Subject: Trigger gun for our pressure washers

Hello,

We supply pressure washers to farms, fleet yards and cleaning contractors, and we need our own hand-held trigger gun to go between hose and lance. We expect to sell 50,000 a year.

The pump delivers 40 L/min at 345 bar, with water up to 150 °C. Every gun will be proof tested at 520 bar and should show no lasting deformation. It should cost us no more than 35 bar of pressure at full flow. The hose ends in a male 3/8-18 NPT thread and enters at the foot of the grip. The lance has a male 1/4-18 NPT thread and goes in at the front. Users tighten both with spanners, and neither port may turn in the gun.

People hold this gun for hours. At full pressure, measured at the middle of the fingers, it should take no more than 150 N to open and 50 N to keep open. Letting go must shut it. The hand must be kept off the hot metal while spraying. We would like the gun to weigh no more than 0.7 kg and to fit in a 250 x 250 x 42 mm space in our carton.

It needs a safety catch that the thumb can work. With the catch set, a 150 N squeeze must let no water through, and the catch must never be able to hold the gun open. A clenched fist, say 400 N on the trigger, should break nothing.

We make pump fittings and mouldings. Our toolroom will accept at most one side slide in a mould, and guns are put together by hand at a bench, with everything laid in from one side.

Regards,
Purchasing, pressure washer division

# The design

## What the pump does to a hand-held valve

Three loads follow from the brief. Pressure is 34.5 MPa in use and 52 MPa in the proof test. The jet pushes back: 0.667 kg/s at up to 263 m/s gives 175 N. The third load is the force needed to open the valve, and it sets the layout.

Above 150 N of recoil the trade asks for a body support, so the gun needs a detachable shoulder rest. It adds weight and must find room in the carton.

## Letting the water hold it shut

I choose a ball pressed on a seat by the water and a spring. A balanced spool would open more easily, but it needs sliding seals under full pressure at both ends, and only its spring would close it.

The seat bore is 6 mm. Water holds the ball with 34.5 x 28.3 mm² = 975 N, and the spring adds about 22 N. An 8 mm bore would need 1,734 N from the water alone, or 214 N at the fingers with the lever below. A 5 mm bore round the same 4 mm pin leaves only 7.1 mm², where the velocity head alone is about 44 bar. With 6 mm the ring is 15.7 mm², the narrowest place: 42 m/s and a 9 bar head.

The push pin is 4 mm where it meets the ball but only 2.95 mm where it leaves the body. Once the valve is open, pressure acts on that stem alone: 34.5 x 6.83 = 236 N. A 4 mm stem would give 434 N and a holding force of 57 N, over the limit.

## Turning 1 kN into a finger squeeze

The trigger pivots 11 mm from the pin's axis, and the middle of the fingers is about 89 mm below the pivot, a ratio of 8.1. Opening takes 997 / 8.1 = 123 N. Holding takes (236 + 29) / 8.1 = 33 N. The trigger swings 12.6°, so the ball lifts 11 x sin 12.6° - 0.35 = 2.05 mm; the 0.35 mm is free play, which lets the ball seat fully. There is no trigger spring: the valve's spring and the water on the stem return everything.

## Three ways out of one body

Hose, lance and push pin all have to reach the valve. With the valve in line with the lance, the pin would have to come out through the outlet. I tilt the valve 33° to the lance axis, so the pin leaves below the outlet and meets the trigger close to its pivot. The hose enters square to the valve, which also gives the grip its rake.

The body could be one long forging down to the foot of the grip. Over the 95.5 mm between the sockets, a 17.5 mm steel arm drilled 7 mm weighs 151 g; a 12.7 mm stainless tube with a 6.7 mm bore weighs 69 g. The tube wins, with a steel port fitting at the foot.

The hexagons must line up with flats in the shell, but a thread stops wherever it stops. So the tube's ends and the outlet end in spigots whose O-rings seal at any angle. Each joint is turned until its flats stand true, then held by thread locker. The tube's joints are steel in steel, so their threads get an activator first.

## Metal for the pressure

The body is forged from duplex stainless steel 1.4462, and the inlet fitting is turned from it. Its barrel is 21 mm, swelling to 25 mm round the 14 mm chamber, where the inlet breaks in. The thick-wall hoop stress there is 34.5 x (12.5² + 7²) / (12.5² - 7²) = 66 MPa; at 21 mm it would be 90 MPa. A cross hole raises stress about threefold, so the edge of the inlet drilling reaches some 200 MPa, and 200 x 520 / 345 = 301 MPa at proof. The steel yields at 450 MPa or more. Brass CW617N is quicker to machine, but its least yield is 140 MPa, and I estimate that the proof test would leave 0.3% local set in it. The outlet fitting, plug and gland nut are C360 brass. The seat and push pin are hardened 420 stainless, because the ball and the sliding seal work on them.

## A shell that carries the hand, not the water

The shell is PA6-GF30 in two halves, 37 mm thick overall, with 2.4 mm walls. About 8 mm of air lies between the tube and the handle's crowns, and grey TPE covers the back of the grip.

The body hangs on two 10 mm trunnions in collars of the shells. They take the trigger's push: 997 N over two bearings of 10 x 4.4 mm is 11 MPa. The inlet lies loose in its cradles, so it doesn't fight the trunnions. The lower half carries the whole trigger guard, because a guard split along its middle would need fixings inside a 4.4 mm bar.

## A catch that can only block

A red acetal latch is hinged on the trigger's back, near the tip. Swung out 65°, it points at the grip and stands about 6° past square, so a squeeze pushes it against its stop instead of folding it. The trigger then stops at about 0.85°; the pin is first touched at asin(0.35 / 11) = 1.8°. A crossbolt through the trigger would also block it, but it would sit close to the pivot, where its play counts for more. The latch only ever stands between trigger and grip, so it can't hold the valve open.

## Making 50,000 a year

Shells, side panels, trigger and latch are injection moulded. The shells pull square to the seam without slides; trigger and latch take one slide each. The TPE is moulded over each shell. The body is hot forged, with its arms in the parting plane, then solution annealed and quenched. The trunnions are milled first and locate it while its four ends are bored and tapped. Plug, gland nut and fittings are turned from hexagon bar, and the tube is cut from stock. The push pin is headed, hardened and ground; the seat is turned, hardened and ground.

The ball, FKM O-rings, 5 mm dowels, latch pin and 3.5 x 16 screws are bought.

## From bench to closed gun

Tube and inlet fitting go into the body first. From the rear follow push pin, seat, ball, spring and plug; from the nose, pin O-ring, PTFE back-up ring and gland nut. Then the outlet goes in and the valve is pressure tested. Valve, pivot pin and finished trigger are laid in the lower shell, the upper shell goes on, and seven screws close it from the same side.

## Check against the brief

- **345 bar, and 520 bar without lasting deformation:** not yet shown for the proof test. Three places stay below the steel's least yield of 450 MPa at proof: the edge of the inlet drilling reaches 301 MPa, the inlet port's 2.6 mm wall averages 172 MPa, and the shoulder under the seat carries 52 x 95 / 31 = 159 MPa. The outlet drilling slants into the throat, which can raise stress more than threefold, so its edge must still be checked against that yield. The brass outlet port's 3.5 mm wall averages 52 x 13.6 / 7.0 = 101 MPa. At both ports the wedging of the taper thread comes on top, and must be added and set against each metal's yield. A pulsation test must confirm the life, and the tube's threads must be tried for galling.
- **Pressure loss under 35 bar:** to be tested. One and a half velocity heads at the pin (9 bar) and at the 5 mm outlet drilling (6 bar) give about 22 bar. The ball's gap, the ring round the plug's skirt and the 6.7 mm bores have yet to be added.
- **Ports:** threads met, 3/8-18 and 1/4-18 NPT female. Both fittings are keyed in the shells and have flats outside for a spanner; the tightening torque is to be tested.
- **Opening and holding force:** met by calculation, 123 N and 33 N, which leaves 27 N and 17 N for friction and the water's drag on the ball.
- **Shuts on release:** to be tested. With water on, 236 N helps; without it, the spring, down to 22 N as the ball lands, must beat the seal's friction.
- **Hand off hot metal:** met on the grip. Both port hexagons stand bare outside the shell, and need covers that still let a spanner on. Surface temperature, and the ageing of PA6 where it touches metal at 150 °C, are to be tested. So are the O-rings and thread locker at that heat.
- **Mass of 0.7 kg:** missed. I estimate 0.80 kg, most of it pressure-holding metal. Steel is only about 7% lighter than brass, so I see no cheap way to lose 0.10 kg: can you accept the excess, and the shoulder rest on top?
- **Size:** met by the gun alone, about 219 x 221 x 37 mm; room for the shoulder rest is still to be found.
- **Catch:** met by geometry, with no lift at 0.85°; the 150 N squeeze is to be tested for give, and the thumb's reach to the latch tried.
- **400 N clench:** to be tested. At full stroke the folded latch lands on the grip behind the fingers, so the pin doesn't see this load. With the catch set, the latch and its 3 mm pin carry it, and their strength must be worked out.
- **Moulds and bench:** met, with one slide at most. Valve and trigger are built up first; the case is then filled and closed from one side.

One weakness in use remains. The distance from the trigger's finger face to the grip grows from about 32 mm at the top finger to about 64 mm at the lowest, a long reach for small hands. It comes with the long lever and the raked grip, and stays open: if small hands can't manage it, the trigger's lower end must be drawn nearer to the grip.

The need for a body support is missed: the model that follows has no shoulder rest. Its fixing to the gun, its reach to the shoulder and its place in the carton have to be worked out. The gun can't be released until that is done, the edge of the outlet drilling is checked and the other points above are closed. Its weight stays open until you answer.

design.py (build123d, millimetres) builds the pieces and their assembly, and ends with product, the parts list, where each made piece names the folder of its shop programs. Its other words: bodies: what moves as one, the first standing still; joins: how the copies of a body hold; joints: a tree, each at 0 in the pose drawn; holds_by: the pair that keeps a setting, or hand, or load; flexible: thin and springy; stops: copies that meet at the end of a range; followers: pushed along until they touch; springs: their two ends; order: each copy with the way it comes from, and how far; show: about six seconds of the product at work; limbs: a latch, tab or flap that bends as part of its piece; yearly: how many are made in a year; spec: the ratings, loads, sizes and flows of such a product.

FILE: design.py
"""Pressure washer trigger gun, 345 bar. It lies on its side: the outlet points to -y, the top of the gun to +x."""
from functools import cache
from math import atan, cos, degrees, radians, sin, sqrt, tan

from build123d import *


# Ports to ASME B1.20.1: 1/4-18 NPT outlet, 3/8-18 NPT inlet; major diameters at the face
NPT_14, NPT_38, NPT_PITCH, NPT_TAPER, NPT_THREAD, NPT_DEEP = 13.62, 17.06, 1.411, 1 / 16, 10.5, 13.5
NPT_HEIGHT, NPT_FLAT = 0.8 * NPT_PITCH, 0.05  # the full form, which seals on the thread
NPT_RUN, NPT_TURNS = NPT_THREAD + 0.8, 10  # the groove runs out in a relief
# Inlet tube: 1/2 inch with a 3 mm wall, threaded 1/2-28 UNEF
TUBE, TUBE_BORE, TUBE_PITCH = 12.7, 6.7, 0.907
# Tube and outlet end in a spigot whose O-ring seals at any angle: they are turned until their flats stand true, and locked in the thread
SPIGOT, SPIGOT_LONG, SPIGOT_GROOVE, RING_BORE, RING_CORD = 11, 9, (8.65, 1.5, 3.65), 8.5, 1.5  # groove: root diameter, from, to
THREADED, MAKE_UP = 22, 20  # from the tip: the thread's end, and how far it goes in
TAPPED, CORED, DRILLED = 13, 14.5, 21  # depths of a socket's thread, core hole and sealing bore

# Shells. Plan rows: x, y, length of the corner's blend, width and height of the edge round, height over the seam
HALF, WALL, DRAFT, SEAM_GAP = 18.5, 2.4, 1.5, 0.5
GUARD_HALF, GUARD_THICK = 10.5, 4.4
HORN = GUARD_HALF + 0.3
HEAD = [(-20.5, 0, 3.5, 3, 3, HALF), (7, -0.5, 8, 3.5, 4, HALF), (21.5, 0.5, 4.5, 7.5, 10, HALF), (27.5, 15, 6, 10, 12, HALF),
        (39, 48, 25, 11, 13, HALF), (45, 94, 22, 12, 15, HALF)]
BACK = [(40, 140, 22, 13, 15, HALF), (6, 152, 16, 11, 14, HALF), (-25, 138, 14, 11, 13, HALF), (-61, 172, 30, 12, 14, HALF),
        (-90, 187, 9, 9, 11, HALF), (-99, 207, 9, 6, 7, HALF)]
FOOT_HORN = [(-147, 157, 5, 3, 3, HALF), (-159.5, 137.5, 0, 1.5, 2, HORN), (-153, 133.5, 0, 1.5, 2, HORN), (-141, 148, 4, 3, 3, HALF)]
WINDOW = [(-124, 163.5, 12, 5, 7, HALF), (-27, 106, 22, 7, 9, HALF), (-27.5, 59, 14, 2.5, 3, HALF)]
CHIN_HORN = [(-35, 38, 4, 1.5, 2, HALF), (-49.5, 39.5, 0, 1.5, 2, HORN), (-52.5, 32.5, 0, 1.5, 2, HORN), (-39, 26.5, 4, 2, 2.5, HALF),
             (-24.5, 18, 12, 3, 3, HALF)]
SHELL, HANDLE = HEAD + BACK + FOOT_HORN + WINDOW + CHIN_HORN, BACK + WINDOW[:2]
GUARD = [(-49.5, 33.8, 0), (-115, 62, 400), (-177.5, 99.5, 14), (-156.2, 138.2, 0)]  # centre line: x, y, radius
GUARD_ROOT = [(-49, 39.3, 0), (-58, 39.3, 0), (-50, 35, 0)]  # gusset under the seam
LIP, LIP_HIGH, LIP_PLAY = 1.3, 2, 0.2  # locating lip
RIB, RIB_DRAFT = 1.7, 0.6
SCREWS = [(-14, 10.5, 185), (16, 10.5, -20), (-19, 96.5, 165), (32.5, 86, -5), (26, 135.5, 45),  # x, y, direction of the boss's tie rib
          (-99.5, 192, 135), (-130.5, 164, 135)]  # these two lie on the far slopes
WELL, WELL_FLOOR, BOSS, PILOT, SCREW_HOLE = 7.6, 5, 7.5, 3, 3.9
GROOVE_START, GROOVE_STEP, GROOVE_LENGTHS, GROOVE_WIDE, GROOVE_DEEP = (3.5, 111.5), (5, -5.5), (27, 25, 22, 18, 13), 3.5, 1.5
LINING = [(-13, 84, 3), (17, 12, 2), (31, 50, 30), (35, 104, 20), (25, 134, 4), (-2, 116, 6)]  # under dish and grooves
TRIGGER_SLOT = [(-45, 39.5, 0), (-22, 39.5, 0), (-22, 82, 0), (-45, 82, 0)]

# Side panels and soft grip, outlines as x, y, radius; the lower ones mirror the upper
PANEL = [(-7.5, 83.5, 2), (17, 19.5, 1.5), (24.5, 48, 80), (27.5, 76, 4), (-0.5, 107, 2)]
PANEL_THICK, PANEL_RIB, DISH_SLOPE = 1.5, 0.3, 67
DISH_FLOOR = HALF - PANEL_THICK - PANEL_RIB
PANEL_RIBS, PANEL_RIB_LONG, PANEL_RIB_WIDE, PANEL_RIB_LEAN = [(7, 73), (12.5, 66), (18, 59)], 32, 3.8, 4
PEGS, PEG, PEG_HEAD, PEG_HEAD_HIGH = [(16, 38), (21, 72), (1, 100)], 2.5, 4, 0.8  # heat stakes
CEILING = HALF - WALL - GROOVE_DEEP
GRIP_ZONE, GRIP_THICK = [(-21, 158, 0), (-80, 204, 0), (-99, 174, 6), (-53, 135, 80), (-34, 125, 8), (-20, 134, 6)], 1.8

# Valve, measured along its axis from the inlet tube's centre line
RAKE, CROSS_Y, CROSS = 33, 89.5, -13  # valve axis against the outlet axis, and where the two cross
BODY_NOSE, BODY_END, BARREL, NECK, BRANCH = -48.5, 25.5, 21, 15.5, 13
BELLY, BELLY_PLAY = 25, 2  # the barrel swells round the chamber, where the inlet crosses it
BELLY_SHAPE = [(NECK, -17), (18.5, -13.5), (BELLY, -10.5), (BELLY, 10.5), (BARREL, 14)]  # diameter, place along the valve
INLET_BOSS, INLET_FACE, OUTLET_BOSS, OUTLET_FACE = 17.5, 34, 18.5, 41.5
BODY_WEB, WEB_HALF = [(0, -20, 0), (0, -46, 0), (16, -44, 0)], 3  # fills the crotch between nose and outlet branch
TRUNNION, TRUNNION_AT, TRUNNION_FROM, TRUNNION_HIGH = 10, -25, 9.5, 14  # one milled on each side: the shells hold the body by them
TRUNNION_BOSS = [(0, 0), (15, 0), (14.2, 6.5), (12, 9), (11.5, 13), (9.3, TRUNNION_HIGH), (0, TRUNNION_HIGH)]  # as forged: diameter, height
PLUG_THREAD, PLUG_PITCH, PLUG_HEX, PLUG_TOP, PLUG_THREAD_FROM = 16, 1, 19.05, BODY_END + 5, 12.8
CHAMBER, SEAT_OD, SEAT_BORE, SEAT_FACE, SEAT_THICK = 14, 11, 6, -5, 4.5
THROAT, THROAT_FLOOR, STEM_HOLE = 8.5, -21, 3.2  # the outlet bore leaves through the throat's corner, so no feather edge stands between them
GLAND, GLAND_FLOOR, GLAND_MOUTH, RING_ROOM, BACKUP_THICK = 7.5, -28, -36, 3.6, 1.2  # to ISO 3601-2 for a 2.62 cord; open toward the nose
NUT_THREAD, NUT_PITCH, NUT_HEX, NUT_HEAD, NUT_THREAD_FROM = 11.11, 0.907, 12.7, 3.5, -39  # 7/16-28 UNEF
NUT_TIP = GLAND_FLOOR - RING_ROOM - BACKUP_THICK
INLET_BORE, OUTLET_BORE, FIT, END_PLAY, LEAD_IN = 7, 5, 0.05, 0.2, 0.4
SEAT_GROOVE, PLUG_GROOVE, PLUG_RELIEF = (8.1, 1.05, 3.45), (11.6, 6, 8.15), (14.5, BODY_END - 2, BODY_END)  # root diameter, from, to
SKIRT, SKIRT_BORE, SKIRT_END, CROSS_HOLE, CROSS_HOLE_AT, SPRING_BORE, SPRING_FLOOR = 11.5, 9, 4, 4.5, -0.5, 8.5, 21
BALL, FREE_PLAY, PIN, STEM, PIN_LONG, CUP, CUP_SLOPE = 7.94, 0.35, 4, 3, 50, 3.2, 15
CUP_DEEP = CUP / 2 * tan(radians(CUP_SLOPE))
BALL_AT = SEAT_FACE + sqrt(BALL**2 - SEAT_BORE**2) / 2
PIN_END = BALL_AT - BALL / 2 / cos(radians(CUP_SLOPE)) + CUP_DEEP - PIN_LONG
PIN_STEP = THROAT_FLOOR + 1 - PIN_END  # the throat's floor stops the pin being blown out
SPRING_OD, SPRING_WIRE, SPRING_COILS, SPRING_FREE = 7.8, 1, 8, 27
SPRING_AT = BALL_AT + sqrt(BALL**2 - (SPRING_OD - 2 * SPRING_WIRE) ** 2) / 2

# Fittings
OUTLET_HEX, OUTLET_HEX_LONG, OUTLET_Y, TAIL = 20.637, 16, -18, 16.5
OUTLET_THREAD, OUTLET_PITCH, OUTLET_WAY, OUTLET_WAY_DEEP, KEY_FROM, KEY_TO = 14, 1, 9, 42, 19, 28  # a second hexagon keys it in the shells
OUTLET_LONG = CROSS_Y - OUTLET_FACE + MAKE_UP - OUTLET_Y
INLET_HEX, INLET_HEX_LONG, INLET_LONG, INLET_AT = 22.225, 17, NPT_DEEP + DRILLED, 164  # its flats stand out for a spanner
INLET_TUBE = INLET_AT - INLET_LONG - INLET_FACE + 2 * MAKE_UP
GRIP_RIBS, KEY_RIBS = (36, 60, 88, 112, 134), (KEY_FROM + 1.5, KEY_TO - 1.5)
SEAT_PLAY, CRADLE_PLAY = 0.2, 0.6  # trunnions and outlet locate the valve; the inlet lies loose in its cradles
COLLAR, COLLAR_FOOT, TIE_FOOT = TRUNNION + 5, TRUNNION_FROM + SEAT_PLAY / 2, 11.3  # round each trunnion

VALVE = Pos(0, CROSS_Y) * Rot(0, 0, -RAKE) * Pos(0, -CROSS)  # the body's frame: y along the valve, -x down the grip
ON_VALVE, ON_INLET = Rot(-90, 0, 0), Rot(0, -90, 0)  # z along each bore of the body
ON_OUTLET = Pos(0, CROSS) * Rot(0, 0, RAKE) * Rot(90, 0, 0)
ON_TRUNNIONS = [Pos(0, TRUNNION_AT) * Rot(0, turn, 0) for turn in (0, 180)]

# Trigger and latch
TRIGGER_HALF, DOWEL, PIVOT_LONG, PIVOT_PLAY, ARM, SWING = 10, 5, 30, 0.2, 11, 12.6
STRIKER, PIVOT = ((VALVE * Pos(x, PIN_END - FREE_PLAY - DOWEL / 2)).position for x in (0, ARM))
LATCH_AT, LATCH_LONG, LATCH_EAR, LATCH_PLATE, LATCH_SIDE, LATCH_SWING, LATCH_PIN = Vector(-135, 110), 50, 6, 3.5, 3, 65, 3
LATCH_HALF, CHEEK, EAR_PLAY = 11, 7.8, 0.3
NUB, NUB_HIGH, NUB_RADIUS = 2.4, 0.75, 4.6  # detent: a nub on each cheek drops into one notch of the ear when folded, and another when set
NUB_AT = Vector(0, -NUB_RADIUS).rotate(Axis.Z, LATCH_SWING / 2)
CHANNEL, HUB_Y, STOP_X, STRIKER_GRIP = 5.6, 38.5, -26.5, 0.1
TRIGGER_BACK, SLOT_HALF = LATCH_AT.Y + LATCH_PLATE, TRIGGER_HALF + 0.6
TRIGGER = [(x, y, blend, edge, edge, TRIGGER_HALF) for x, y, blend, edge in [
    (-10.5, HUB_Y, 6, 1), (-10.5, 51, 6, 1), (-20.5, 51, 1.5, 1), (-33.5, 57.5, 6, 1), (-43.5, 95, 20, 1), (-82, TRIGGER_BACK, 12, 1),
    (-160, TRIGGER_BACK, 13, 1.5), (-161.5, 94, 3, 1.5), (-156, 93, 2, 2), (-151, 99, 5, 3.5), (-56, 93, 22, 4), (-47, 53, 10, 2),
    (-29, HUB_Y, 2, 1)]]
TRIGGER_POCKETS = [[(-61.5, 101, 1), (-63.5, 95, 1), (-53.5, 85.5, 1), (-48, 88, 1), (-54, 96, 8)],
                   [(-52, 82.5, 1), (-46, 67.5, 1), (-40.5, 68, 1), (-46, 84.5, 1)],
                   [(-45.5, 65, 1), (-42.5, 56, 1), (-37, 60, 1), (-40, 65.5, 1)],
                   [(-41.5, 53.5, 1), (-28.5, 43, 2), (-22, 42.5, 0.8), (-22, 45, 0.8), (-28, 45, 3), (-32, 52, 1), (-36, 55.5, 1)]]
TRIGGER_CHANNELS = [(-158.5, -154.5, 97), (-155, -146, 101.5), (-144, -113, 101.5), (-111, -88, 99.5), (-86, -75, 98), (-75.5, -66, 96.5)]  # from x, to x, floor y


def section(*points):
    """Half a round piece, from (diameter, z) points."""
    return Face(Wire.make_polygon([(d / 2, 0, z) for d, z in points]))


def turned(*points):
    return Solid.revolve(section(*points), 360, Axis.Z)


def rounded(shape, corners):
    for x, y, radius in corners:
        if radius:
            shape = shape.fillet_2d(radius, [shape.vertices().sort_by_distance((x, y, 0))[0]])
    return shape


def plan(corners, grow=0.0):
    """A flat outline from (x, y, radius) corners."""
    face = rounded(Face(Wire.make_polygon([c[:2] for c in corners])), corners)
    return Face(face.outer_wire().offset_2d(grow)) if grow else face


def disc(x, y, d):
    return Pos(x, y) * Face(Wire.make_circle(d / 2))


def drafted(face, z0, z1, draft=RIB_DRAFT):
    """An outline drawn from z0 to z1, narrowing as it goes."""
    face = face if face.normal_at().Z * (z1 - z0) > 0 else -face
    return Solid.extrude_taper(Pos(0, 0, z0) * face, (0, 0, z1 - z0), draft)


def contour(rows, insets, heights):
    """Control points of each corner and side of a plan, with every corner moved in and lifted by its own amounts."""
    corners, moved, spans = [Vector(r[:2]) for r in rows], [], []
    for i, p in enumerate(corners):
        a, b = (Vector(0, 0, 1).cross(v.normalized()) for v in (p - corners[i - 1], corners[(i + 1) % len(rows)] - p))
        moved.append(p + (a + b) * (insets[i] / (1 + a.dot(b))) + Vector(0, 0, heights[i]))
    for i, (p, q) in enumerate(zip(moved[-1:] + moved, moved)):
        length = max((corners[i] - corners[i - 1]).length, rows[i - 1][2] + rows[i][2])
        spans.append([p + (q - p) * (rows[i - 1][2] / length), q - (q - p) * (rows[i][2] / length)])
    runs = [run for i, span in enumerate(spans) for run in ([spans[i - 1][1], moved[i - 1], span[0]], span)]
    return [run for run in runs if (run[0] - run[-1]).length > 1e-6]


def rim(inset, rows=SHELL):
    """The shells' outline at the seam."""
    return Wire([Edge.make_bezier(*run) for run in contour(rows, [inset] * len(rows), [0] * len(rows))])


def skin(rows, inset=0.0, base=0.0):
    """Half a moulded body: drafted flanks, rounded edges and a flat crown that ramps down at each horn."""
    slope, tops = tan(radians(DRAFT)), [r[5] - inset for r in rows]
    shoulders = [r[5] - max(r[4], inset + 0.5) for r in rows]
    foot, shoulder, knee = (contour(rows, [inset + z * slope for z in zs], zs) for zs in ([base] * len(rows), shoulders, tops))
    crown = contour(rows, [max(r[3], inset + 0.5) + z * slope for r, z in zip(rows, tops)], tops)
    patches = [*zip(foot, shoulder), *zip(shoulder, knee, crown)]
    ramps = [run for run in crown if min(p.Z for p in run) < max(tops) - 1e-6]
    flat = [run for run in crown if run not in ramps]
    for i in range(0, len(ramps), 5):
        patches += [(ramps[i], ramps[i + 4][::-1]), (ramps[i + 1], ramps[i + 3][::-1])]
        flat.append([ramps[i][0], ramps[i + 4][-1]])
    caps = [Face(Wire([Edge.make_bezier(*run) for run in runs])) for runs in (foot, flat)]
    return Solid(Shell(caps + [Face.make_bezier_surface(patch) for patch in patches]))


def grip_zone(grow=0.0):
    return drafted(plan(GRIP_ZONE, grow), HALF + 1, -4, DRAFT)


def grip_layer(depth, grow=0.0):
    """The back of the grip, down to a depth under its surface."""
    return grip_zone(grow) - skin(HANDLE, depth, -5)


def lip(outer, inner, high, overrun):
    """A band along the seam, between two depths under the wall's face; under the soft grip it steps in with the wall."""
    def band(rows, step):
        return Solid.extrude(Face(rim(outer + step, rows), [rim(inner + step, rows)]), (0, 0, high))

    return band(SHELL, 0) - grip_zone(4 - overrun), band(HANDLE, GRIP_THICK) & grip_zone(1 + overrun)


def hexagon(across_flats, z0, z1):
    """A bed for a hexagon, with upright flats; z is its axis."""
    return Solid.extrude(Face(Wire.make_polygon([Vector(0, across_flats / sqrt(3), z0).rotate(Axis.Z, 60 * i) for i in range(6)])), (0, 0, z1 - z0))


def notches():
    """Openings in the seam: the trigger's slot, and the beds of tube and fittings, which stop both hexagons turning."""
    foot, shoulder = INLET_AT - INLET_LONG - 1, INLET_AT - INLET_HEX_LONG - 1
    outlet = turned((0, -3), (TAIL + SEAT_PLAY, -2), (TAIL + SEAT_PLAY, KEY_FROM + 1), (0, KEY_FROM + 1))
    inlet = turned((0, INLET_FACE), (TUBE + CRADLE_PLAY, INLET_FACE), (TUBE + CRADLE_PLAY, foot), (TAIL + CRADLE_PLAY, foot),
                   (TAIL + CRADLE_PLAY, shoulder + 1), (0, shoulder + 1))
    return [drafted(plan(TRIGGER_SLOT), 0, SLOT_HALF, 3),
            ON_VALVE * outlet, ON_VALVE * hexagon(OUTLET_HEX + SEAT_PLAY, KEY_FROM, KEY_TO),
            VALVE * ON_INLET * inlet, VALVE * ON_INLET * Rot(0, 0, 90) * hexagon(INLET_HEX + CRADLE_PLAY, shoulder, INLET_AT + 5)]


def rib(place, length, down_to=0.0, thick=RIB):
    return place * drafted(Face.make_rect(length, thick), HALF, down_to)


def half_shell(boss):
    """What both shells share, with its crown toward +z."""
    inside = [drafted(disc(x, y, boss), HALF, 0) for x, y, _ in SCREWS]
    inside += [rib(Pos(x, y) * Rot(0, 0, way) * Pos(8, 0), 14) for x, y, way in SCREWS]
    inside += [rib(VALVE * Pos(-at, 0) * Rot(0, 0, 90), 70) for at in GRIP_RIBS]
    inside += [rib(Pos(0, y), 80) for y in KEY_RIBS]
    inside += [rib(Pos(side * (OUTLET_HEX + RIB) / 2, sum(KEY_RIBS) / 2) * Rot(0, 0, 90), KEY_RIBS[1] - KEY_RIBS[0]) for side in (1, -1)]
    inside += [rib(VALVE * Pos(0, TRUNNION_AT) * Rot(0, 0, way), length, TIE_FOOT) for way, length in ((0, 34), (90, 56))]
    inside += [VALVE * drafted(disc(0, TRUNNION_AT, COLLAR), HALF, COLLAR_FOOT),
               rib(Pos(STOP_X, (HUB_Y + KEY_RIBS[1]) / 2 + 0.1) * Rot(0, 0, 90), HUB_Y - KEY_RIBS[1], thick=2.1),  # the trigger rests on it
               rib(Pos(STOP_X, PIVOT.Y - 5) * Rot(0, 0, 90), 10, SLOT_HALF), rib(Pos(PIVOT.X - 12, PIVOT.Y), 20, SLOT_HALF),  # ties of stop and pivot
               drafted(disc(PIVOT.X, PIVOT.Y, 2 * DOWEL + 1), HALF, TRIGGER_HALF + 0.3),
               drafted(plan(LINING), HALF, CEILING, DRAFT), grip_layer(GRIP_THICK + WALL, WALL)]
    belly = turned((0, BELLY_SHAPE[0][1]), *[(d + BELLY_PLAY, at) for d, at in BELLY_SHAPE], (0, BELLY_SHAPE[-1][1]))
    with BuildPart() as shell:
        add(skin(SHELL))
        add(skin(SHELL, WALL, -1).cut(*inside), mode=Mode.SUBTRACT)
        add([*notches(), VALVE * drafted(disc(0, TRUNNION_AT, TRUNNION + SEAT_PLAY + 0.1), TRUNNION_FROM, CEILING), grip_layer(GRIP_THICK)], mode=Mode.SUBTRACT)
        add(VALVE * ON_VALVE * belly, mode=Mode.SUBTRACT)  # the collar's tie steps back over the valve body
        add(drafted(plan(PANEL, 0.2), DISH_FLOOR, HALF + 0.2, -DISH_SLOPE), mode=Mode.SUBTRACT)
        with BuildSketch(Plane.XY.offset(HALF + 0.2)):
            for i, length in enumerate(GROOVE_LENGTHS):
                with Locations(Pos(Vector(GROOVE_START) + Vector(GROOVE_STEP) * i) * Rot(0, 0, 45) * Pos(length / 2, 0)):
                    SlotOverall(length, GROOVE_WIDE)
        extrude(amount=-GROOVE_DEEP - 0.2, taper=10, mode=Mode.SUBTRACT)
        with Locations(*[(x, y, DISH_FLOOR) for x, y in PEGS]):
            Cylinder(PEG / 2 + 0.1, 6, mode=Mode.SUBTRACT)
        with Locations(PIVOT):
            Cylinder((DOWEL + PIVOT_PLAY / 2) / 2, PIVOT_LONG + 0.6, mode=Mode.SUBTRACT)
    return shell.part


@cache
def make_upper_shell():
    with BuildPart() as shell:
        add(half_shell(WELL + 4))
        split(bisect_by=Plane.XY.offset(SEAM_GAP))
        add(lip(LIP - LIP_PLAY, WALL + 0.2, LIP_HIGH + 0.2, 0.5), mode=Mode.SUBTRACT)
        add([drafted(disc(x, y, WELL), HALF + 1, WELL_FLOOR) for x, y, _ in SCREWS], mode=Mode.SUBTRACT)
        with Locations(*[s[:2] for s in SCREWS]):
            Cylinder(SCREW_HOLE / 2, 2 * HALF, mode=Mode.SUBTRACT)
            Cylinder(BOSS / 2 - 0.3 + LIP_PLAY, 2 * LIP_HIGH, mode=Mode.SUBTRACT)  # takes the lower boss's spigot
    return shell.part


def guard():
    """The trigger guard at its full width; over the seam its ends stop short of the upper shell's horns."""
    path = rounded(Wire.make_polygon([p[:2] for p in GUARD], close=False), GUARD)
    mid, edge = GUARD_THICK / 2, GUARD_THICK / 2 - GUARD_HALF * tan(radians(DRAFT))
    bar = plan([(mid, 0, 0), (edge, GUARD_HALF, 1.6), (-edge, GUARD_HALF, 1.6), (-mid, 0, 0), (-edge, -GUARD_HALF, 1.6), (edge, -GUARD_HALF, 1.6)])
    with BuildPart() as part:
        sweep(Plane(path @ 0, Vector(0, 0, 1).cross(path % 0), path % 0) * bar, path)
        add(drafted(plan(GUARD_ROOT), 0, 1.6 - GUARD_HALF, 1))
        for horn in (FOOT_HORN, CHIN_HORN):
            a, b = Vector(horn[1][:2]), Vector(horn[2][:2])
            add(drafted(Plane((a + b) / 2, b - a) * Pos(0, 3) * Face.make_rect(14, 6.8), GUARD_HALF + 1, 0, 1), mode=Mode.SUBTRACT)
    return part.part

@cache
def make_lower_shell():
    foot = (VALVE * Pos(INLET_HEX_LONG - 4 - INLET_AT, 0)).position
    lip_gaps = [drafted(face, -1, 3, -3) for face in (disc(0, 0, TAIL + 2), disc(foot.X, foot.Y, INLET_HEX + 6), plan(TRIGGER_SLOT, 0.5))]
    with BuildPart() as shell:
        add(half_shell(BOSS).mirror(Plane.XY))
        add(guard())
        add([band.cut(*lip_gaps) for band in lip(LIP, WALL - 0.05, LIP_HIGH, 0)])
        with Locations(*[s[:2] for s in SCREWS]):
            Cylinder(BOSS / 2 - 0.3, 2 * LIP_HIGH)
        add([drafted(disc(x, y, PILOT), LIP_HIGH, 3 - HALF) for x, y, _ in SCREWS], mode=Mode.SUBTRACT)
    return shell.part


def soft_grip(base):
    with BuildPart() as grip:
        add(grip_layer(GRIP_THICK))
        add(skin(SHELL, base=base), mode=Mode.INTERSECT)
    return grip.part


def make_upper_grip():
    return soft_grip(SEAM_GAP)


def make_lower_grip():
    return soft_grip(0).mirror(Plane.XY)

def make_upper_panel(staked=True):
    """Its underside is z = 0. Before staking, each peg is longer by the volume of its head."""
    reach = DISH_FLOOR - CEILING
    with BuildPart() as panel:
        add(drafted(plan(PANEL), 0, PANEL_THICK, 5))
        fillet(panel.faces().sort_by(Axis.Z)[-1].edges(), 0.6)
        with BuildSketch(Plane.XY.offset(PANEL_THICK)), Locations(*PANEL_RIBS):
            SlotOverall(PANEL_RIB_LONG, PANEL_RIB_WIDE, rotation=90 - PANEL_RIB_LEAN)
        extrude(amount=PANEL_RIB, taper=60)
        with BuildSketch(), Locations(*PEGS):
            Circle(PEG / 2)
        extrude(amount=-reach - (0 if staked else PEG_HEAD_HIGH * (PEG_HEAD / PEG) ** 2))
        if staked:
            with Locations(*[(x, y, -reach - PEG_HEAD_HIGH / 2) for x, y in PEGS]):
                Cylinder(PEG_HEAD / 2, PEG_HEAD_HIGH)
    return panel.part


def make_lower_panel(staked=True):
    return make_upper_panel(staked).mirror(Plane.XY)


def channel(x0, x1, floor, mouth, half):
    """A drafted hollow along y, from its floor to its mouth."""
    return Pos((x0 + x1) / 2, 0) * ON_VALVE * drafted(Face.make_rect(x1 - x0, 2 * half), mouth, floor)


@cache
def make_trigger():
    """Drawn in the shells' frame, at rest. The striker is pressed into a cored seat that wraps three quarters of it."""
    room, heel = LATCH_EAR + 0.4, Vector(LATCH_EAR + 2, 0).rotate(Axis.Z, 90 + LATCH_SWING)
    with BuildPart() as trigger:
        add(skin(TRIGGER))
        add([drafted(plan(pocket), TRIGGER_HALF + 0.1, 1.5, 1) for pocket in TRIGGER_POCKETS], mode=Mode.SUBTRACT)
        with BuildSketch(Pos(LATCH_AT) * Pos(0, 0, CHEEK)):  # rebate for the latch's sides
            Circle(room)
            Polygon((-room, 0), (0, -LATCH_SIDE - 0.5), (70, -LATCH_SIDE - 0.5), (70, 9), (-room, 9), align=None)
        extrude(amount=3, mode=Mode.SUBTRACT)
        with BuildSketch(Pos(LATCH_AT), mode=Mode.PRIVATE) as notch:  # its end stops the open latch past centre
            Polygon((0, 0), (0, 9), (heel.X, 9), (heel.X, heel.Y), align=None)
            Circle(room, mode=Mode.INTERSECT)
            Circle(LATCH_PLATE - 0.2, mode=Mode.SUBTRACT)
        add(drafted(notch.sketch.face(), 0, TRIGGER_HALF, -RIB_DRAFT), mode=Mode.SUBTRACT)
        add(drafted(disc(PIVOT.X, PIVOT.Y, DOWEL + PIVOT_PLAY), 0, TRIGGER_HALF + 1, -RIB_DRAFT), mode=Mode.SUBTRACT)
        with Locations(Pos(LATCH_AT + NUB_AT) * Pos(0, 0, CHEEK + NUB_HIGH / 2)):
            Cone(NUB / 2, NUB / 2 - NUB_HIGH, NUB_HIGH)
        add(drafted(disc(STRIKER.X, STRIKER.Y, DOWEL - STRIKER_GRIP), 0, TRIGGER_HALF + 1, -RIB_DRAFT), mode=Mode.SUBTRACT)
        mirror(about=Plane.XY)
        add([channel(*c, TRIGGER_BACK + 1, CHANNEL) for c in TRIGGER_CHANNELS], mode=Mode.SUBTRACT)
        with Locations(LATCH_AT):
            Hole(LATCH_PIN / 2)
    return trigger.part


def latch_hollow():
    """The room between the latch's sides, with the detent's notches; behind the pin it runs right through."""
    room = channel(-LATCH_EAR - 2, LATCH_LONG + 2, LATCH_EAR + 2, -LATCH_EAR - 2, CHEEK + 0.35)
    foot, top, crest = NUB / 2 + 0.05, NUB / 2 - NUB_HIGH - 0.05, CHEEK + NUB_HIGH + 0.1
    notch = plan([(foot, CHEEK, 0), (top, crest, 0), (-top, crest, 0), (-foot, CHEEK, 0), (-foot, -CHEEK, 0), (-top, -crest, 0), (top, -crest, 0), (foot, -CHEEK, 0)])
    notches = [Solid.extrude(Pos(x, NUB_AT.Y + NUB / 2) * ON_VALVE * notch, (0, -LATCH_EAR, 0)) for x in (NUB_AT.X, -NUB_AT.X)]
    return room.fuse(*notches) - Pos(0, LATCH_PLATE, -HALF) * Solid.make_box(2 * LATCH_LONG, 10, 2 * HALF)


@cache
def make_latch():
    pad, thumb = LATCH_EAR + 1, LATCH_LONG - 22
    with BuildPart() as latch:
        with BuildSketch(mode=Mode.PRIVATE) as side:
            add(plan([(0, 1 - LATCH_SIDE, 0), (thumb - 2, 1 - LATCH_SIDE, 0), (thumb, -LATCH_SIDE, 2), (LATCH_LONG, -LATCH_SIDE, 3),
                      (LATCH_LONG, pad, 2), (thumb, pad, 2), (thumb - 2, LATCH_EAR, 0), (0, LATCH_EAR, 0)]))
            Circle(LATCH_EAR)
            fillet(side.vertices().sort_by_distance((LATCH_EAR, 1 - LATCH_SIDE, 0))[0], 2)
        add(drafted(side.sketch.face(), 0, LATCH_HALF, 1))
        fillet(latch.faces().sort_by(Axis.Z)[-1].edges(), 0.8)
        mirror(about=Plane.XY)
        add(latch_hollow(), mode=Mode.SUBTRACT)
        Hole((LATCH_PIN + EAR_PLAY) / 2)
    return latch.part


def body_forging(stock=0.0):
    """Barrel and nose, inlet boss, outlet branch and trunnions; the four end faces carry the stock, on a cone for draft."""
    def arm(place, points, face, d):
        return place * turned(*points, (d, face + stock), (0, face + 2 * stock))

    barrel = [(0, BODY_NOSE - 2 * stock), (NECK, BODY_NOSE - stock), *BELLY_SHAPE]
    with BuildPart() as body:
        add(arm(ON_VALVE, barrel, BODY_END, BARREL))
        add(arm(ON_INLET, [(0, 0), (INLET_BOSS, 0)], INLET_FACE, INLET_BOSS))
        fillet(body.edges().filter_by(GeomType.BSPLINE), 1.5)
        add(arm(ON_OUTLET, [(0, 0), (BRANCH, 0), (BRANCH, 12), (OUTLET_BOSS, 20)], OUTLET_FACE, OUTLET_BOSS))
        add([drafted(plan(BODY_WEB), 0, side * WEB_HALF, 5) for side in (1, -1)])
        add([side * turned(*TRUNNION_BOSS) for side in ON_TRUNNIONS])
    return body.part


def socket(d, pitch, *water_way):
    """Thread, core hole and sealing bore for a spigot, as (diameter, depth) steps; and the mouth of the sealing bore."""
    return [(d, TAPPED), (round(d - pitch, 1), CORED), (SPIGOT, DRILLED), *water_way], [(SPIGOT, CORED)]


PLUG_BORES = [(PLUG_THREAD, PLUG_THREAD_FROM - 1.5), (PLUG_THREAD - PLUG_PITCH, PLUG_THREAD_FROM - 3), (CHAMBER, SEAT_FACE),  # diameter, floor
              (SEAT_OD, SEAT_FACE - SEAT_THICK), (THROAT, THROAT_FLOOR)]
NOSE_BORES = [(NUT_THREAD, GLAND_MOUTH - 1.5), (round(NUT_THREAD - NUT_PITCH, 1), GLAND_MOUTH), (GLAND, GLAND_FLOOR), (STEM_HOLE, THROAT_FLOOR + 1)]
BODY_PORTS = {  # each end face, with z pointing out of it; its bores as (diameter, depth); the O-ring bores as (diameter, depth of the mouth)
    "inlet": (ON_INLET * Pos(0, 0, INLET_FACE), *socket(TUBE, TUBE_PITCH, (INLET_BORE, INLET_FACE - 4))),
    "outlet": (ON_OUTLET * Pos(0, 0, OUTLET_FACE), *socket(OUTLET_THREAD, OUTLET_PITCH, (OUTLET_BORE, OUTLET_FACE - 1))),
    "plug": (ON_VALVE * Pos(0, 0, BODY_END), [(d, BODY_END - at) for d, at in PLUG_BORES],
             [(CHAMBER, BODY_END - PLUG_BORES[1][1]), (SEAT_OD, BODY_END - SEAT_FACE)]),
    "nose": (Pos(0, BODY_NOSE) * Rot(90, 0, 0), [(d, at - BODY_NOSE) for d, at in NOSE_BORES], [(GLAND, GLAND_MOUTH - BODY_NOSE)])}


def stepped_bore(steps, mouths):
    """Steps down from z = 0, with a 30 degree lead-in at each O-ring's bore."""
    cones = [turned((0, -at), (d + 2 * LEAD_IN, -at), (d - 1, -at - (LEAD_IN + 0.5) * sqrt(3)), (0, -at - (LEAD_IN + 0.5) * sqrt(3))) for d, at in mouths]
    return [Pos(0, 0, -depth) * Solid.make_cylinder(d / 2, depth + 1) for d, depth in steps] + cones


@cache
def make_valve_body():
    with BuildPart() as body:
        add(body_forging())
        add([side * Pos(0, 0, TRUNNION_FROM) * ring(HALF, NECK, TRUNNION) for side in ON_TRUNNIONS], mode=Mode.SUBTRACT)
        for face, steps, mouths in BODY_PORTS.values():
            add([face * cut for cut in stepped_bore(steps, mouths)], mode=Mode.SUBTRACT)
    return body.part


def grooved(d, groove):
    root, start, end = groove
    return [(d, start), (root, start), (root, end), (d, end)]


def crowned(across_flats, z0, z1):
    """A hexagon's length, with chamfers at both ends."""
    return [(across_flats - 0.6, z0), (across_flats + 4, z0 + 1.8), (across_flats + 4, z1 - 1.8), (across_flats - 0.6, z1)]


def hex_piece(across_flats, outside, inside):
    """Hexagon bar, turned to an outside and an inside profile."""
    with BuildPart() as piece:
        with BuildSketch(Plane.XY.offset(outside[0][1])):
            RegularPolygon(across_flats / 2, 6, major_radius=False)
        extrude(amount=outside[-1][1] - outside[0][1])
        revolve(section(*outside, *inside), Axis.Z, mode=Mode.INTERSECT)
    return piece.part


LAND, PLUG_TIP = CHAMBER - FIT, SEAT_FACE + END_PLAY
PLUG_SHANK = [(SKIRT - 0.4, PLUG_TIP), (SKIRT, PLUG_TIP + 0.2), (SKIRT, SKIRT_END), (LAND - 1, SKIRT_END), (LAND, SKIRT_END + 0.8),
              *grooved(LAND, PLUG_GROOVE), (LAND, PLUG_THREAD_FROM), (PLUG_THREAD - 1.4, PLUG_THREAD_FROM), (PLUG_THREAD, PLUG_THREAD_FROM + 0.7),
              *grooved(PLUG_THREAD, PLUG_RELIEF)[:3]]


def make_plug():
    """Its head is tightened on the body; its skirt keeps the seat in, and lets the water in to the ball."""
    inside = [(0, PLUG_TOP), (0, SPRING_FLOOR), (SPRING_BORE, SPRING_FLOOR), (SPRING_BORE, SKIRT_END), (SKIRT_BORE, SKIRT_END), (SKIRT_BORE, PLUG_TIP)]
    with BuildPart() as plug:
        add(hex_piece(PLUG_HEX, PLUG_SHANK + crowned(PLUG_HEX, BODY_END, PLUG_TOP), inside))
        with Locations(Pos(0, 0, CROSS_HOLE_AT) * Rot(90, 0, 0), Pos(0, 0, CROSS_HOLE_AT) * Rot(0, 90, 0)):
            Cylinder(CROSS_HOLE / 2, CHAMBER, mode=Mode.SUBTRACT)
    return plug.part


def spigot_end(d, groove=True):
    """From the tip, z = 0: the spigot, and the chamfer of the thread d behind it."""
    land = SPIGOT - FIT
    return [(land - 0.6, 0), (land, 0.5), *grooved(land, SPIGOT_GROOVE)[:4 * groove], (land, SPIGOT_LONG - (d - land) / 2), (d, SPIGOT_LONG)]


def port(d, bore):
    """A taper port in the face z = 0, bored to the thread's crests: mouth, taper, relief, and the floor round the water way."""
    crest, mouth = d - 2 * NPT_HEIGHT, -0.2 - NPT_HEIGHT
    return [(d + 0.4, 0), (crest + mouth * NPT_TAPER, mouth), (crest - NPT_THREAD * NPT_TAPER, -NPT_THREAD), (d, -NPT_THREAD), (d, -NPT_DEEP), (bore, -NPT_DEEP)]


def pipe_thread(d):
    """The 60 degree groove of a port, turn by turn from the relief out through the face."""
    cone, deep, root = atan(NPT_TAPER / 2), NPT_HEIGHT + NPT_FLAT / 2, d - NPT_RUN * NPT_TAPER
    flank = NPT_FLAT / 2 + deep * tan(radians(30))
    corners = [(root, -NPT_FLAT / 2), (root, NPT_FLAT / 2), (root - 2 * deep, flank), (root - 2 * deep, -flank)]
    grooves = [[(x + i * NPT_PITCH * NPT_TAPER, z + i * NPT_PITCH - NPT_RUN) for x, z in corners] for i in range(NPT_TURNS + 1)]
    turns = [[Edge.make_helix(NPT_PITCH / cos(cone), NPT_PITCH, x / 2, (0, 0, z), angle=degrees(cone)) for x, z in groove] for groove in grooves[:-1]]
    flanks = [Face.make_surface_from_curves(turn[i - 1], turn[i]) for turn in turns for i in range(4)]
    return Solid(Shell([section(*grooves[0]), *flanks, section(*grooves[-1])]))


OUTLET_KEY, OUTLET_CROWN = crowned(OUTLET_HEX, OUTLET_Y - KEY_TO - 1, OUTLET_Y - KEY_FROM + 1), crowned(OUTLET_HEX, -OUTLET_HEX_LONG, 0)


def make_outlet_fitting():
    """One piece from the lance's port to the body; the port's face is z = 0."""
    outside = [*[(d, z - OUTLET_LONG) for d, z in spigot_end(OUTLET_THREAD)], (OUTLET_THREAD, OUTLET_KEY[0][1]), *OUTLET_KEY,
               (TAIL, OUTLET_KEY[-1][1]), (TAIL, -OUTLET_HEX_LONG), *OUTLET_CROWN]
    inside = [*port(NPT_14, OUTLET_WAY), (OUTLET_WAY, -OUTLET_WAY_DEEP), (TUBE_BORE, -OUTLET_WAY_DEEP), (TUBE_BORE, -OUTLET_LONG)]
    with BuildPart() as fitting:
        add(hex_piece(OUTLET_HEX, outside, inside))
        add(pipe_thread(NPT_14), mode=Mode.SUBTRACT)
    return fitting.part


INLET_OUTSIDE = [(TAIL - 1, -INLET_LONG), (TAIL, 0.5 - INLET_LONG), (TAIL, -INLET_HEX_LONG), *crowned(INLET_HEX, -INLET_HEX_LONG, 0)]


def make_inlet_fitting():
    """The hose's port in the face z = 0, and the tube's socket in its tail."""
    with BuildPart() as fitting:
        add(hex_piece(INLET_HEX, INLET_OUTSIDE, [*port(NPT_38, TUBE_BORE), (TUBE_BORE, -INLET_LONG)]))
        add(pipe_thread(NPT_38), mode=Mode.SUBTRACT)
        add([Pos(0, 0, -INLET_LONG) * Rot(180, 0, 0) * cut for cut in stepped_bore(*socket(TUBE, TUBE_PITCH))], mode=Mode.SUBTRACT)
    return fitting.part


def make_inlet_tube():
    end = spigot_end(TUBE)
    with BuildPart() as tube:
        revolve(section((TUBE_BORE, 0), *end, *[(d, INLET_TUBE - z) for d, z in end[::-1]], (TUBE_BORE, INLET_TUBE)), Axis.Z)
    return tube.part


NUT_RELIEF = (NUT_THREAD - 1.5, BODY_NOSE + 1.5, BODY_NOSE)
NUT_SHANK = [(GLAND - FIT - 0.2, NUT_TIP), (GLAND - FIT, NUT_TIP - 0.1), (GLAND - FIT, NUT_THREAD_FROM), (NUT_THREAD - 1.4, NUT_THREAD_FROM),
             (NUT_THREAD, NUT_THREAD_FROM - 0.7), *grooved(NUT_THREAD, NUT_RELIEF)[:3]]
NUT_CROWN = [(NUT_HEX + 2.4, BODY_NOSE), (NUT_HEX + 2.4, BODY_NOSE - NUT_HEAD + 1.4), (NUT_HEX - 0.4, BODY_NOSE - NUT_HEAD)]


def make_gland_nut():
    """Its head is tightened on the body's nose; its tip closes the gland and centres in it, and its bore guides the pin."""
    return hex_piece(NUT_HEX, (NUT_SHANK + NUT_CROWN)[::-1], [(STEM, NUT_TIP), (STEM, BODY_NOSE - NUT_HEAD)])


SEAT_RING, BACKUP_RING = (SEAT_OD - FIT, SEAT_BORE, 0.2), (GLAND - FIT, STEM, 0)  # outside, bore, chamfer


def ring(length, outside, bore, edge=0):
    with BuildPart() as piece:
        Cylinder(outside / 2, length, align=(Align.CENTER, Align.CENTER, Align.MIN))
        if edge:
            chamfer(piece.edges().filter_by(GeomType.CIRCLE), edge)
        if bore:
            Hole(bore / 2)
    return piece.part


def make_seat():
    with BuildPart() as seat:
        add(ring(SEAT_THICK, *SEAT_RING))
        revolve(section(*grooved(SEAT_OD, SEAT_GROOVE)), Axis.Z, mode=Mode.SUBTRACT)
    return seat.part


def make_backup_ring():
    return ring(BACKUP_THICK, *BACKUP_RING)


def pin_profile(stock=0.0):
    """Stem, 30 degree shoulder and a head cupped for the ball; the stem carries the grinding stock."""
    stem, slope = STEM - FIT + 2 * stock, 2 * tan(radians(30))
    shoulder = [(d, PIN_STEP + (d - STEM_HOLE) / slope) for d in (stem, PIN)]
    return [(0, 0), (STEM - 0.6, 0), (stem, 0.3 + stock), *shoulder, (PIN, PIN_LONG - 0.4), (CUP, PIN_LONG), (0, PIN_LONG - CUP_DEEP)]


def make_push_pin():
    with BuildPart() as pin:
        revolve(section(*pin_profile()), Axis.Z)
    return pin.part


def make_spring():
    """Its envelope as fitted."""
    return ring(SPRING_FLOOR - SPRING_AT, SPRING_OD, SPRING_OD - 2 * SPRING_WIRE)


# Bought parts
def o_ring(bore, cord):
    return Torus((bore + cord) / 2, cord / 2)


def dowel(d, length):
    return ring(length, d, 0, d / 10)


def make_latch_pin():
    """A light slotted spring pin: it grips in the trigger, and the latch turns on its ends."""
    with BuildPart() as pin:
        add(ring(2 * LATCH_HALF, LATCH_PIN + 0.1, LATCH_PIN - 0.5, 0.1))  # 3.3 to 3.5 across when free
        with Locations((0, -LATCH_PIN / 2, LATCH_HALF)):
            Box(0.5, LATCH_PIN, 2 * LATCH_HALF, mode=Mode.SUBTRACT)
    return pin.part


def make_screw():
    with BuildPart() as screw:
        revolve(section((0, -16), (0.7, -16), (3.5, -13.2), (3.5, 0), (6.6, 0), (6.6, 1.7), (4.5, 2.9), (0, 2.9)), Axis.Z)
        with Locations((0, 0, 2.9)):
            for turn in (0, 90):
                Box(3.6, 0.9, 3, rotation=(0, 0, turn), mode=Mode.SUBTRACT)
    return screw.part

SEAM = Pos(0, 0, HALF)


def on_valve(at):
    return SEAM * VALVE * ON_VALVE * Pos(0, 0, at)


def on_inlet(at):
    return SEAM * VALVE * ON_INLET * Pos(0, 0, at)


def on_outlet(y):
    return SEAM * Pos(0, y) * Rot(90, 0, 0)

if __name__ == "__main__":
    screw, spigot_ring, ring_in = make_screw(), o_ring(RING_BORE, RING_CORD), MAKE_UP - sum(SPIGOT_GROOVE[1:]) / 2
    assembly = Compound(children=[
        SEAM * make_lower_shell(),  # Lower shell-1
        SEAM * make_upper_shell(),  # Upper shell-1
        SEAM * make_lower_grip(),  # Lower grip-1
        SEAM * make_upper_grip(),  # Upper grip-1
        SEAM * Pos(0, 0, -DISH_FLOOR) * make_lower_panel(),  # Lower panel-1
        SEAM * Pos(0, 0, DISH_FLOOR) * make_upper_panel(),  # Upper panel-1
        SEAM * VALVE * make_valve_body(),  # Valve body-1
        on_outlet(OUTLET_Y) * Rot(0, 0, 30) * make_outlet_fitting(),  # Outlet fitting-1
        on_inlet(INLET_FACE - MAKE_UP) * make_inlet_tube(),  # Inlet tube-1
        on_inlet(INLET_AT) * make_inlet_fitting(),  # Inlet fitting-1
        on_inlet(INLET_FACE - ring_in) * spigot_ring,  # Spigot O-ring-1
        on_inlet(INLET_AT - INLET_LONG + ring_in) * spigot_ring,  # Spigot O-ring-2
        on_outlet(CROSS_Y - OUTLET_FACE + ring_in) * spigot_ring,  # Spigot O-ring-3
        on_valve(GLAND_FLOOR - RING_ROOM / 2) * o_ring(2.84, 2.62),  # Pin O-ring-1
        on_valve(NUT_TIP) * make_backup_ring(),  # Backup ring-1
        on_valve(0) * make_gland_nut(),  # Gland nut-1
        on_valve(PIN_END) * make_push_pin(),  # Push pin-1
        on_valve(SEAT_FACE - SEAT_THICK) * make_seat(),  # Seat-1
        on_valve(SEAT_FACE - SEAT_THICK + sum(SEAT_GROOVE[1:]) / 2) * o_ring(7.66, 1.78),  # Seat O-ring-1
        on_valve(BALL_AT) * Sphere(BALL / 2),  # Ball-1
        on_valve(SPRING_AT) * make_spring(),  # Spring-1
        on_valve(0) * make_plug(),  # Plug-1
        on_valve(sum(PLUG_GROOVE[1:]) / 2) * o_ring(11.5, 1.5),  # Plug O-ring-1
        SEAM * make_trigger(),  # Trigger-1
        Pos(PIVOT) * Pos(0, 0, HALF - PIVOT_LONG / 2) * dowel(DOWEL, PIVOT_LONG),  # Pivot pin-1
        Pos(STRIKER) * Pos(0, 0, HALF - TRIGGER_HALF) * dowel(DOWEL, 2 * TRIGGER_HALF),  # Striker-1
        SEAM * Pos(LATCH_AT) * make_latch(),  # Latch-1
        Pos(LATCH_AT) * Pos(0, 0, HALF - LATCH_HALF) * make_latch_pin(),  # Latch pin-1
        *[SEAM * Pos(x, y, WELL_FLOOR) * screw for x, y, _ in SCREWS],  # Screw
    ])


def spot(place):
    return list(place.position)


def thread(male, d, pitch, start, end, place=Pos()):
    return {"male": male, "d": d, "pitch": pitch, "from": spot(place * Pos(0, 0, start)), "to": spot(place * Pos(0, 0, end))}


def made(name, material, finish, **more):
    return {name: {"folder": name.lower().replace(" ", "_"), "material": material, "finish": finish, **more}}


def put(name, way=None, travel=60, copy=1):
    return {"put": [name if name[0] == "@" else f"{name}-{copy}"], **({"from": way, "travel": travel} if way else {})}


UP, DOWN, FORWARD = [0, 0, 1], [0, 0, -1], [0, -1, 0]
REARWARD = [sin(radians(RAKE)), cos(radians(RAKE)), 0]
NOSEWARD = [-v for v in REARWARD]
FOOTWARD = [-cos(radians(RAKE)), sin(radians(RAKE)), 0]
LIFT = ARM * sin(radians(SWING)) - FREE_PLAY
EARS, EAR_ROOT = [("upper ear", 1), ("lower ear", -1)], LATCH_PLATE - 1  # the ears spring 0.4 over the nubs; hinged at their root
BLACK, GREY = "#2b2b30 plastic", "#c9d0d8 plastic"

product = {
    "name": "Pressure washer trigger gun",
    "yearly": 50000,
    "pieces": {
        **made("Lower shell", "PA6-GF30", BLACK), **made("Upper shell", "PA6-GF30", BLACK),
        **made("Lower grip", "TPE", GREY), **made("Upper grip", "TPE", GREY),
        **made("Lower panel", "PA6", GREY, set=True), **made("Upper panel", "PA6", GREY, set=True),
        **made("Trigger", "PA6-GF30", BLACK), **made("Latch", "acetal (POM)", "#f5231c plastic"),
        **made("Valve body", "stainless steel 1.4462", "stainless steel", threads=[
            thread(False, steps[0][0], pitch, 0, -steps[0][1], face)
            for (face, steps, _), pitch in zip(BODY_PORTS.values(), (TUBE_PITCH, OUTLET_PITCH, PLUG_PITCH, NUT_PITCH))]),
        **made("Plug", "brass C360", "brass", threads=[thread(True, PLUG_THREAD, PLUG_PITCH, PLUG_THREAD_FROM, PLUG_RELIEF[1])]),
        **made("Gland nut", "brass C360", "brass", threads=[thread(True, NUT_THREAD, NUT_PITCH, NUT_THREAD_FROM, NUT_RELIEF[1])]),
        **made("Outlet fitting", "brass C360", "brass", threads=[thread(True, OUTLET_THREAD, OUTLET_PITCH, SPIGOT_LONG - OUTLET_LONG, THREADED - OUTLET_LONG)]),
        **made("Inlet fitting", "stainless steel 1.4462", "stainless steel", threads=[thread(False, TUBE, TUBE_PITCH, -INLET_LONG, TAPPED - INLET_LONG)]),
        **made("Inlet tube", "stainless steel 304", "stainless steel", threads=[
            thread(True, TUBE, TUBE_PITCH, SPIGOT_LONG, THREADED), thread(True, TUBE, TUBE_PITCH, INLET_TUBE - SPIGOT_LONG, INLET_TUBE - THREADED)]),
        **made("Seat", "stainless steel 420", "stainless steel"), **made("Push pin", "stainless steel 420", "stainless steel"),
        **made("Backup ring", "PTFE", "white plastic"),
        **made("Spring", "stainless steel 304", "stainless steel"),
        "Ball": {"bought": "BALL 7.94", "material": "stainless steel 420", "finish": "stainless steel"},
        "Pin O-ring": {"bought": "ORING 2.84x2.62", "material": "rubber FKM"},  # all O-rings are 90 Shore A
        "Seat O-ring": {"bought": "ORING 7.66x1.78", "material": "rubber FKM"},
        "Plug O-ring": {"bought": "ORING 11.5x1.5", "material": "rubber FKM"},
        "Spigot O-ring": {"bought": f"ORING {RING_BORE}x{RING_CORD}", "material": "rubber FKM"},
        "Pivot pin": {"bought": "hardened dowel pin ISO 8734 5 x 30", "material": "stainless steel 420", "finish": "stainless steel"},
        "Striker": {"bought": "hardened dowel pin ISO 8734 5 x 20", "material": "stainless steel 420", "finish": "stainless steel"},
        "Latch pin": {"bought": "light slotted spring pin ISO 13337 3 x 22", "material": "stainless spring steel 301", "finish": "stainless steel",
                      "flexible": True},
        "Screw": {"bought": "TAPPING 3.5x16", "material": "stainless steel 304", "finish": "stainless steel"},
    },
    "bodies": {"frame": ["Lower shell-1"], "trigger": ["Trigger-1", "Striker-1", "Latch pin-1"], "latch": ["Latch-1"],
               "poppet": ["Push pin-1", "Ball-1"]},  # two loose pieces that the spring keeps together while the valve is open
    "joins": [["Lower grip-1", "Lower shell-1", "overmould"], ["Upper grip-1", "Upper shell-1", "overmould"],
              ["Lower panel-1", "Lower shell-1", "stake"], ["Upper panel-1", "Upper shell-1", "stake"],
              ["Inlet tube-1", "Valve body-1", "glue"], ["Inlet tube-1", "Inlet fitting-1", "glue"], ["Outlet fitting-1", "Valve body-1", "glue"],  # thread locker
              ["Striker-1", "Trigger-1", "press"], ["Latch pin-1", "Trigger-1", "press"]],  # the pin grips by its own spring
    "joints": [
        {"name": "squeeze", "type": "hinge", "on": "frame", "moves": "trigger", "at": spot(SEAM * Pos(PIVOT)), "axis": DOWN, "range": [0, SWING]},
        {"name": "lock", "type": "hinge", "on": "trigger", "moves": "latch", "at": spot(SEAM * Pos(LATCH_AT)), "axis": UP,
         "range": [0, LATCH_SWING], "holds_by": ["Latch-1", "Trigger-1"]},
        {"name": "lift", "type": "slide", "on": "frame", "moves": "poppet", "at": spot(on_valve(NUT_TIP)), "axis": REARWARD, "range": [0, LIFT]}],
    "stops": [{"joint": "squeeze", "at": 0, "between": ["Trigger-1", "Lower shell-1"]},
              {"joint": "squeeze", "at": SWING, "between": ["Latch-1", "Lower shell-1"]},  # folded; swung out, it stops the trigger within 1 degree
              {"joint": "lock", "at": 0, "between": ["Latch-1", "Trigger-1"]},
              {"joint": "lock", "at": LATCH_SWING, "between": ["Latch-1", "Trigger-1"]},
              {"joint": "lift", "at": 0, "between": ["Ball-1", "Seat-1"]}],
    "limbs": [{"name": name, "of": "Latch-1", "at": spot(SEAM * Pos(LATCH_AT) * Pos(0, EAR_ROOT, side * (CHEEK + LATCH_HALF) / 2)),
               "axis": [-side, 0, 0], "range": [0, 4],
               "box": [[-LATCH_EAR - 1, -LATCH_EAR - 1, min(side, side * HALF)], [LATCH_LONG + 1, EAR_ROOT, max(side, side * HALF)]]}
              for name, side in EARS],
    "followers": [{"joint": "lift", "between": ["Push pin-1", "Striker-1"], "toward": -1},
                  *[{"joint": name, "between": [name, "Trigger-1"], "toward": -1} for name, _ in EARS]],
    "springs": [{"copy": "Spring-1", "from": ["poppet", spot(on_valve(SPRING_AT))], "to": ["frame", spot(on_valve(SPRING_FLOOR))]}],
    "order": [  # the grips are moulded onto the shells, not put on
        {"group": "seat", "steps": [put("Seat"), put("Seat O-ring", REARWARD, 10)]},
        {"group": "plug", "steps": [put("Plug"), put("Plug O-ring", NOSEWARD, 20)]},
        {"group": "tube", "steps": [put("Inlet tube"), put("Spigot O-ring", [-v for v in FOOTWARD], 10), put("Spigot O-ring", FOOTWARD, 10, 2)]},
        {"group": "outlet", "steps": [put("Outlet fitting"), put("Spigot O-ring", [0, 1, 0], 10, 3)]},
        {"group": "valve", "steps": [
            put("Valve body"), put("@tube", FOOTWARD, 25), put("Inlet fitting", FOOTWARD, 25),
            *[put(name, REARWARD, 90) for name in ("Push pin", "@seat", "Ball", "Spring", "@plug")],
            *[put(name, NOSEWARD, 35) for name in ("Pin O-ring", "Backup ring", "Gland nut")], put("@outlet", FORWARD, 25)]},
        {"group": "trigger", "steps": [put("Trigger"), put("Striker", UP), put("Latch", [0, 1, 0], 20), put("Latch pin", UP)]},
        {"group": "cover", "steps": [put("Upper shell"), put("Upper grip", UP), put("Upper panel", UP)]},
        put("Lower shell"), put("Lower grip", DOWN), put("Lower panel", DOWN),
        put("@valve", UP), put("Pivot pin", UP), put("@trigger", UP), put("@cover", UP),
        {"put": [f"Screw-{i + 1}" for i in range(len(SCREWS))], "from": UP, "travel": 40}],
    "show": [{"move": {"squeeze": SWING}, "seconds": 1.2}, {"move": {"squeeze": 0}, "seconds": 0.8},
             {"move": {"lock": LATCH_SWING}, "seconds": 1.2}, {"move": {"lock": 0}, "seconds": 1.2},
             {"move": {"squeeze": SWING}, "seconds": 1}, {"move": {"squeeze": 0}, "seconds": 0.6}],
    "spec": {
        "grams": 700,
        "mates": [["Outlet fitting-1", "1/4 NPT"], ["Inlet fitting-1", "3/8 NPT"]],
        "work": [{"drive": "squeeze", "by": "hand", "out": "lift", "travel": 2, "newtons": 1000}],
        "loads": [*[{"in": f"{name}-1", "bar": 345} for name in ("Valve body", "Plug", "Inlet tube", "Inlet fitting", "Outlet fitting")],
                  {"joint": "squeeze", "newtons": 400}],
        "flows": [{"of": "water", "bar": 345, "in": spot(on_inlet(INLET_AT - 12)), "out": spot(on_outlet(OUTLET_Y + 12)),
                   "open": {"squeeze": SWING}, "shut": {"squeeze": 0}, "bore": 4}]},  # the narrowest place is a ring of 15.7 mm2 round the pin
}
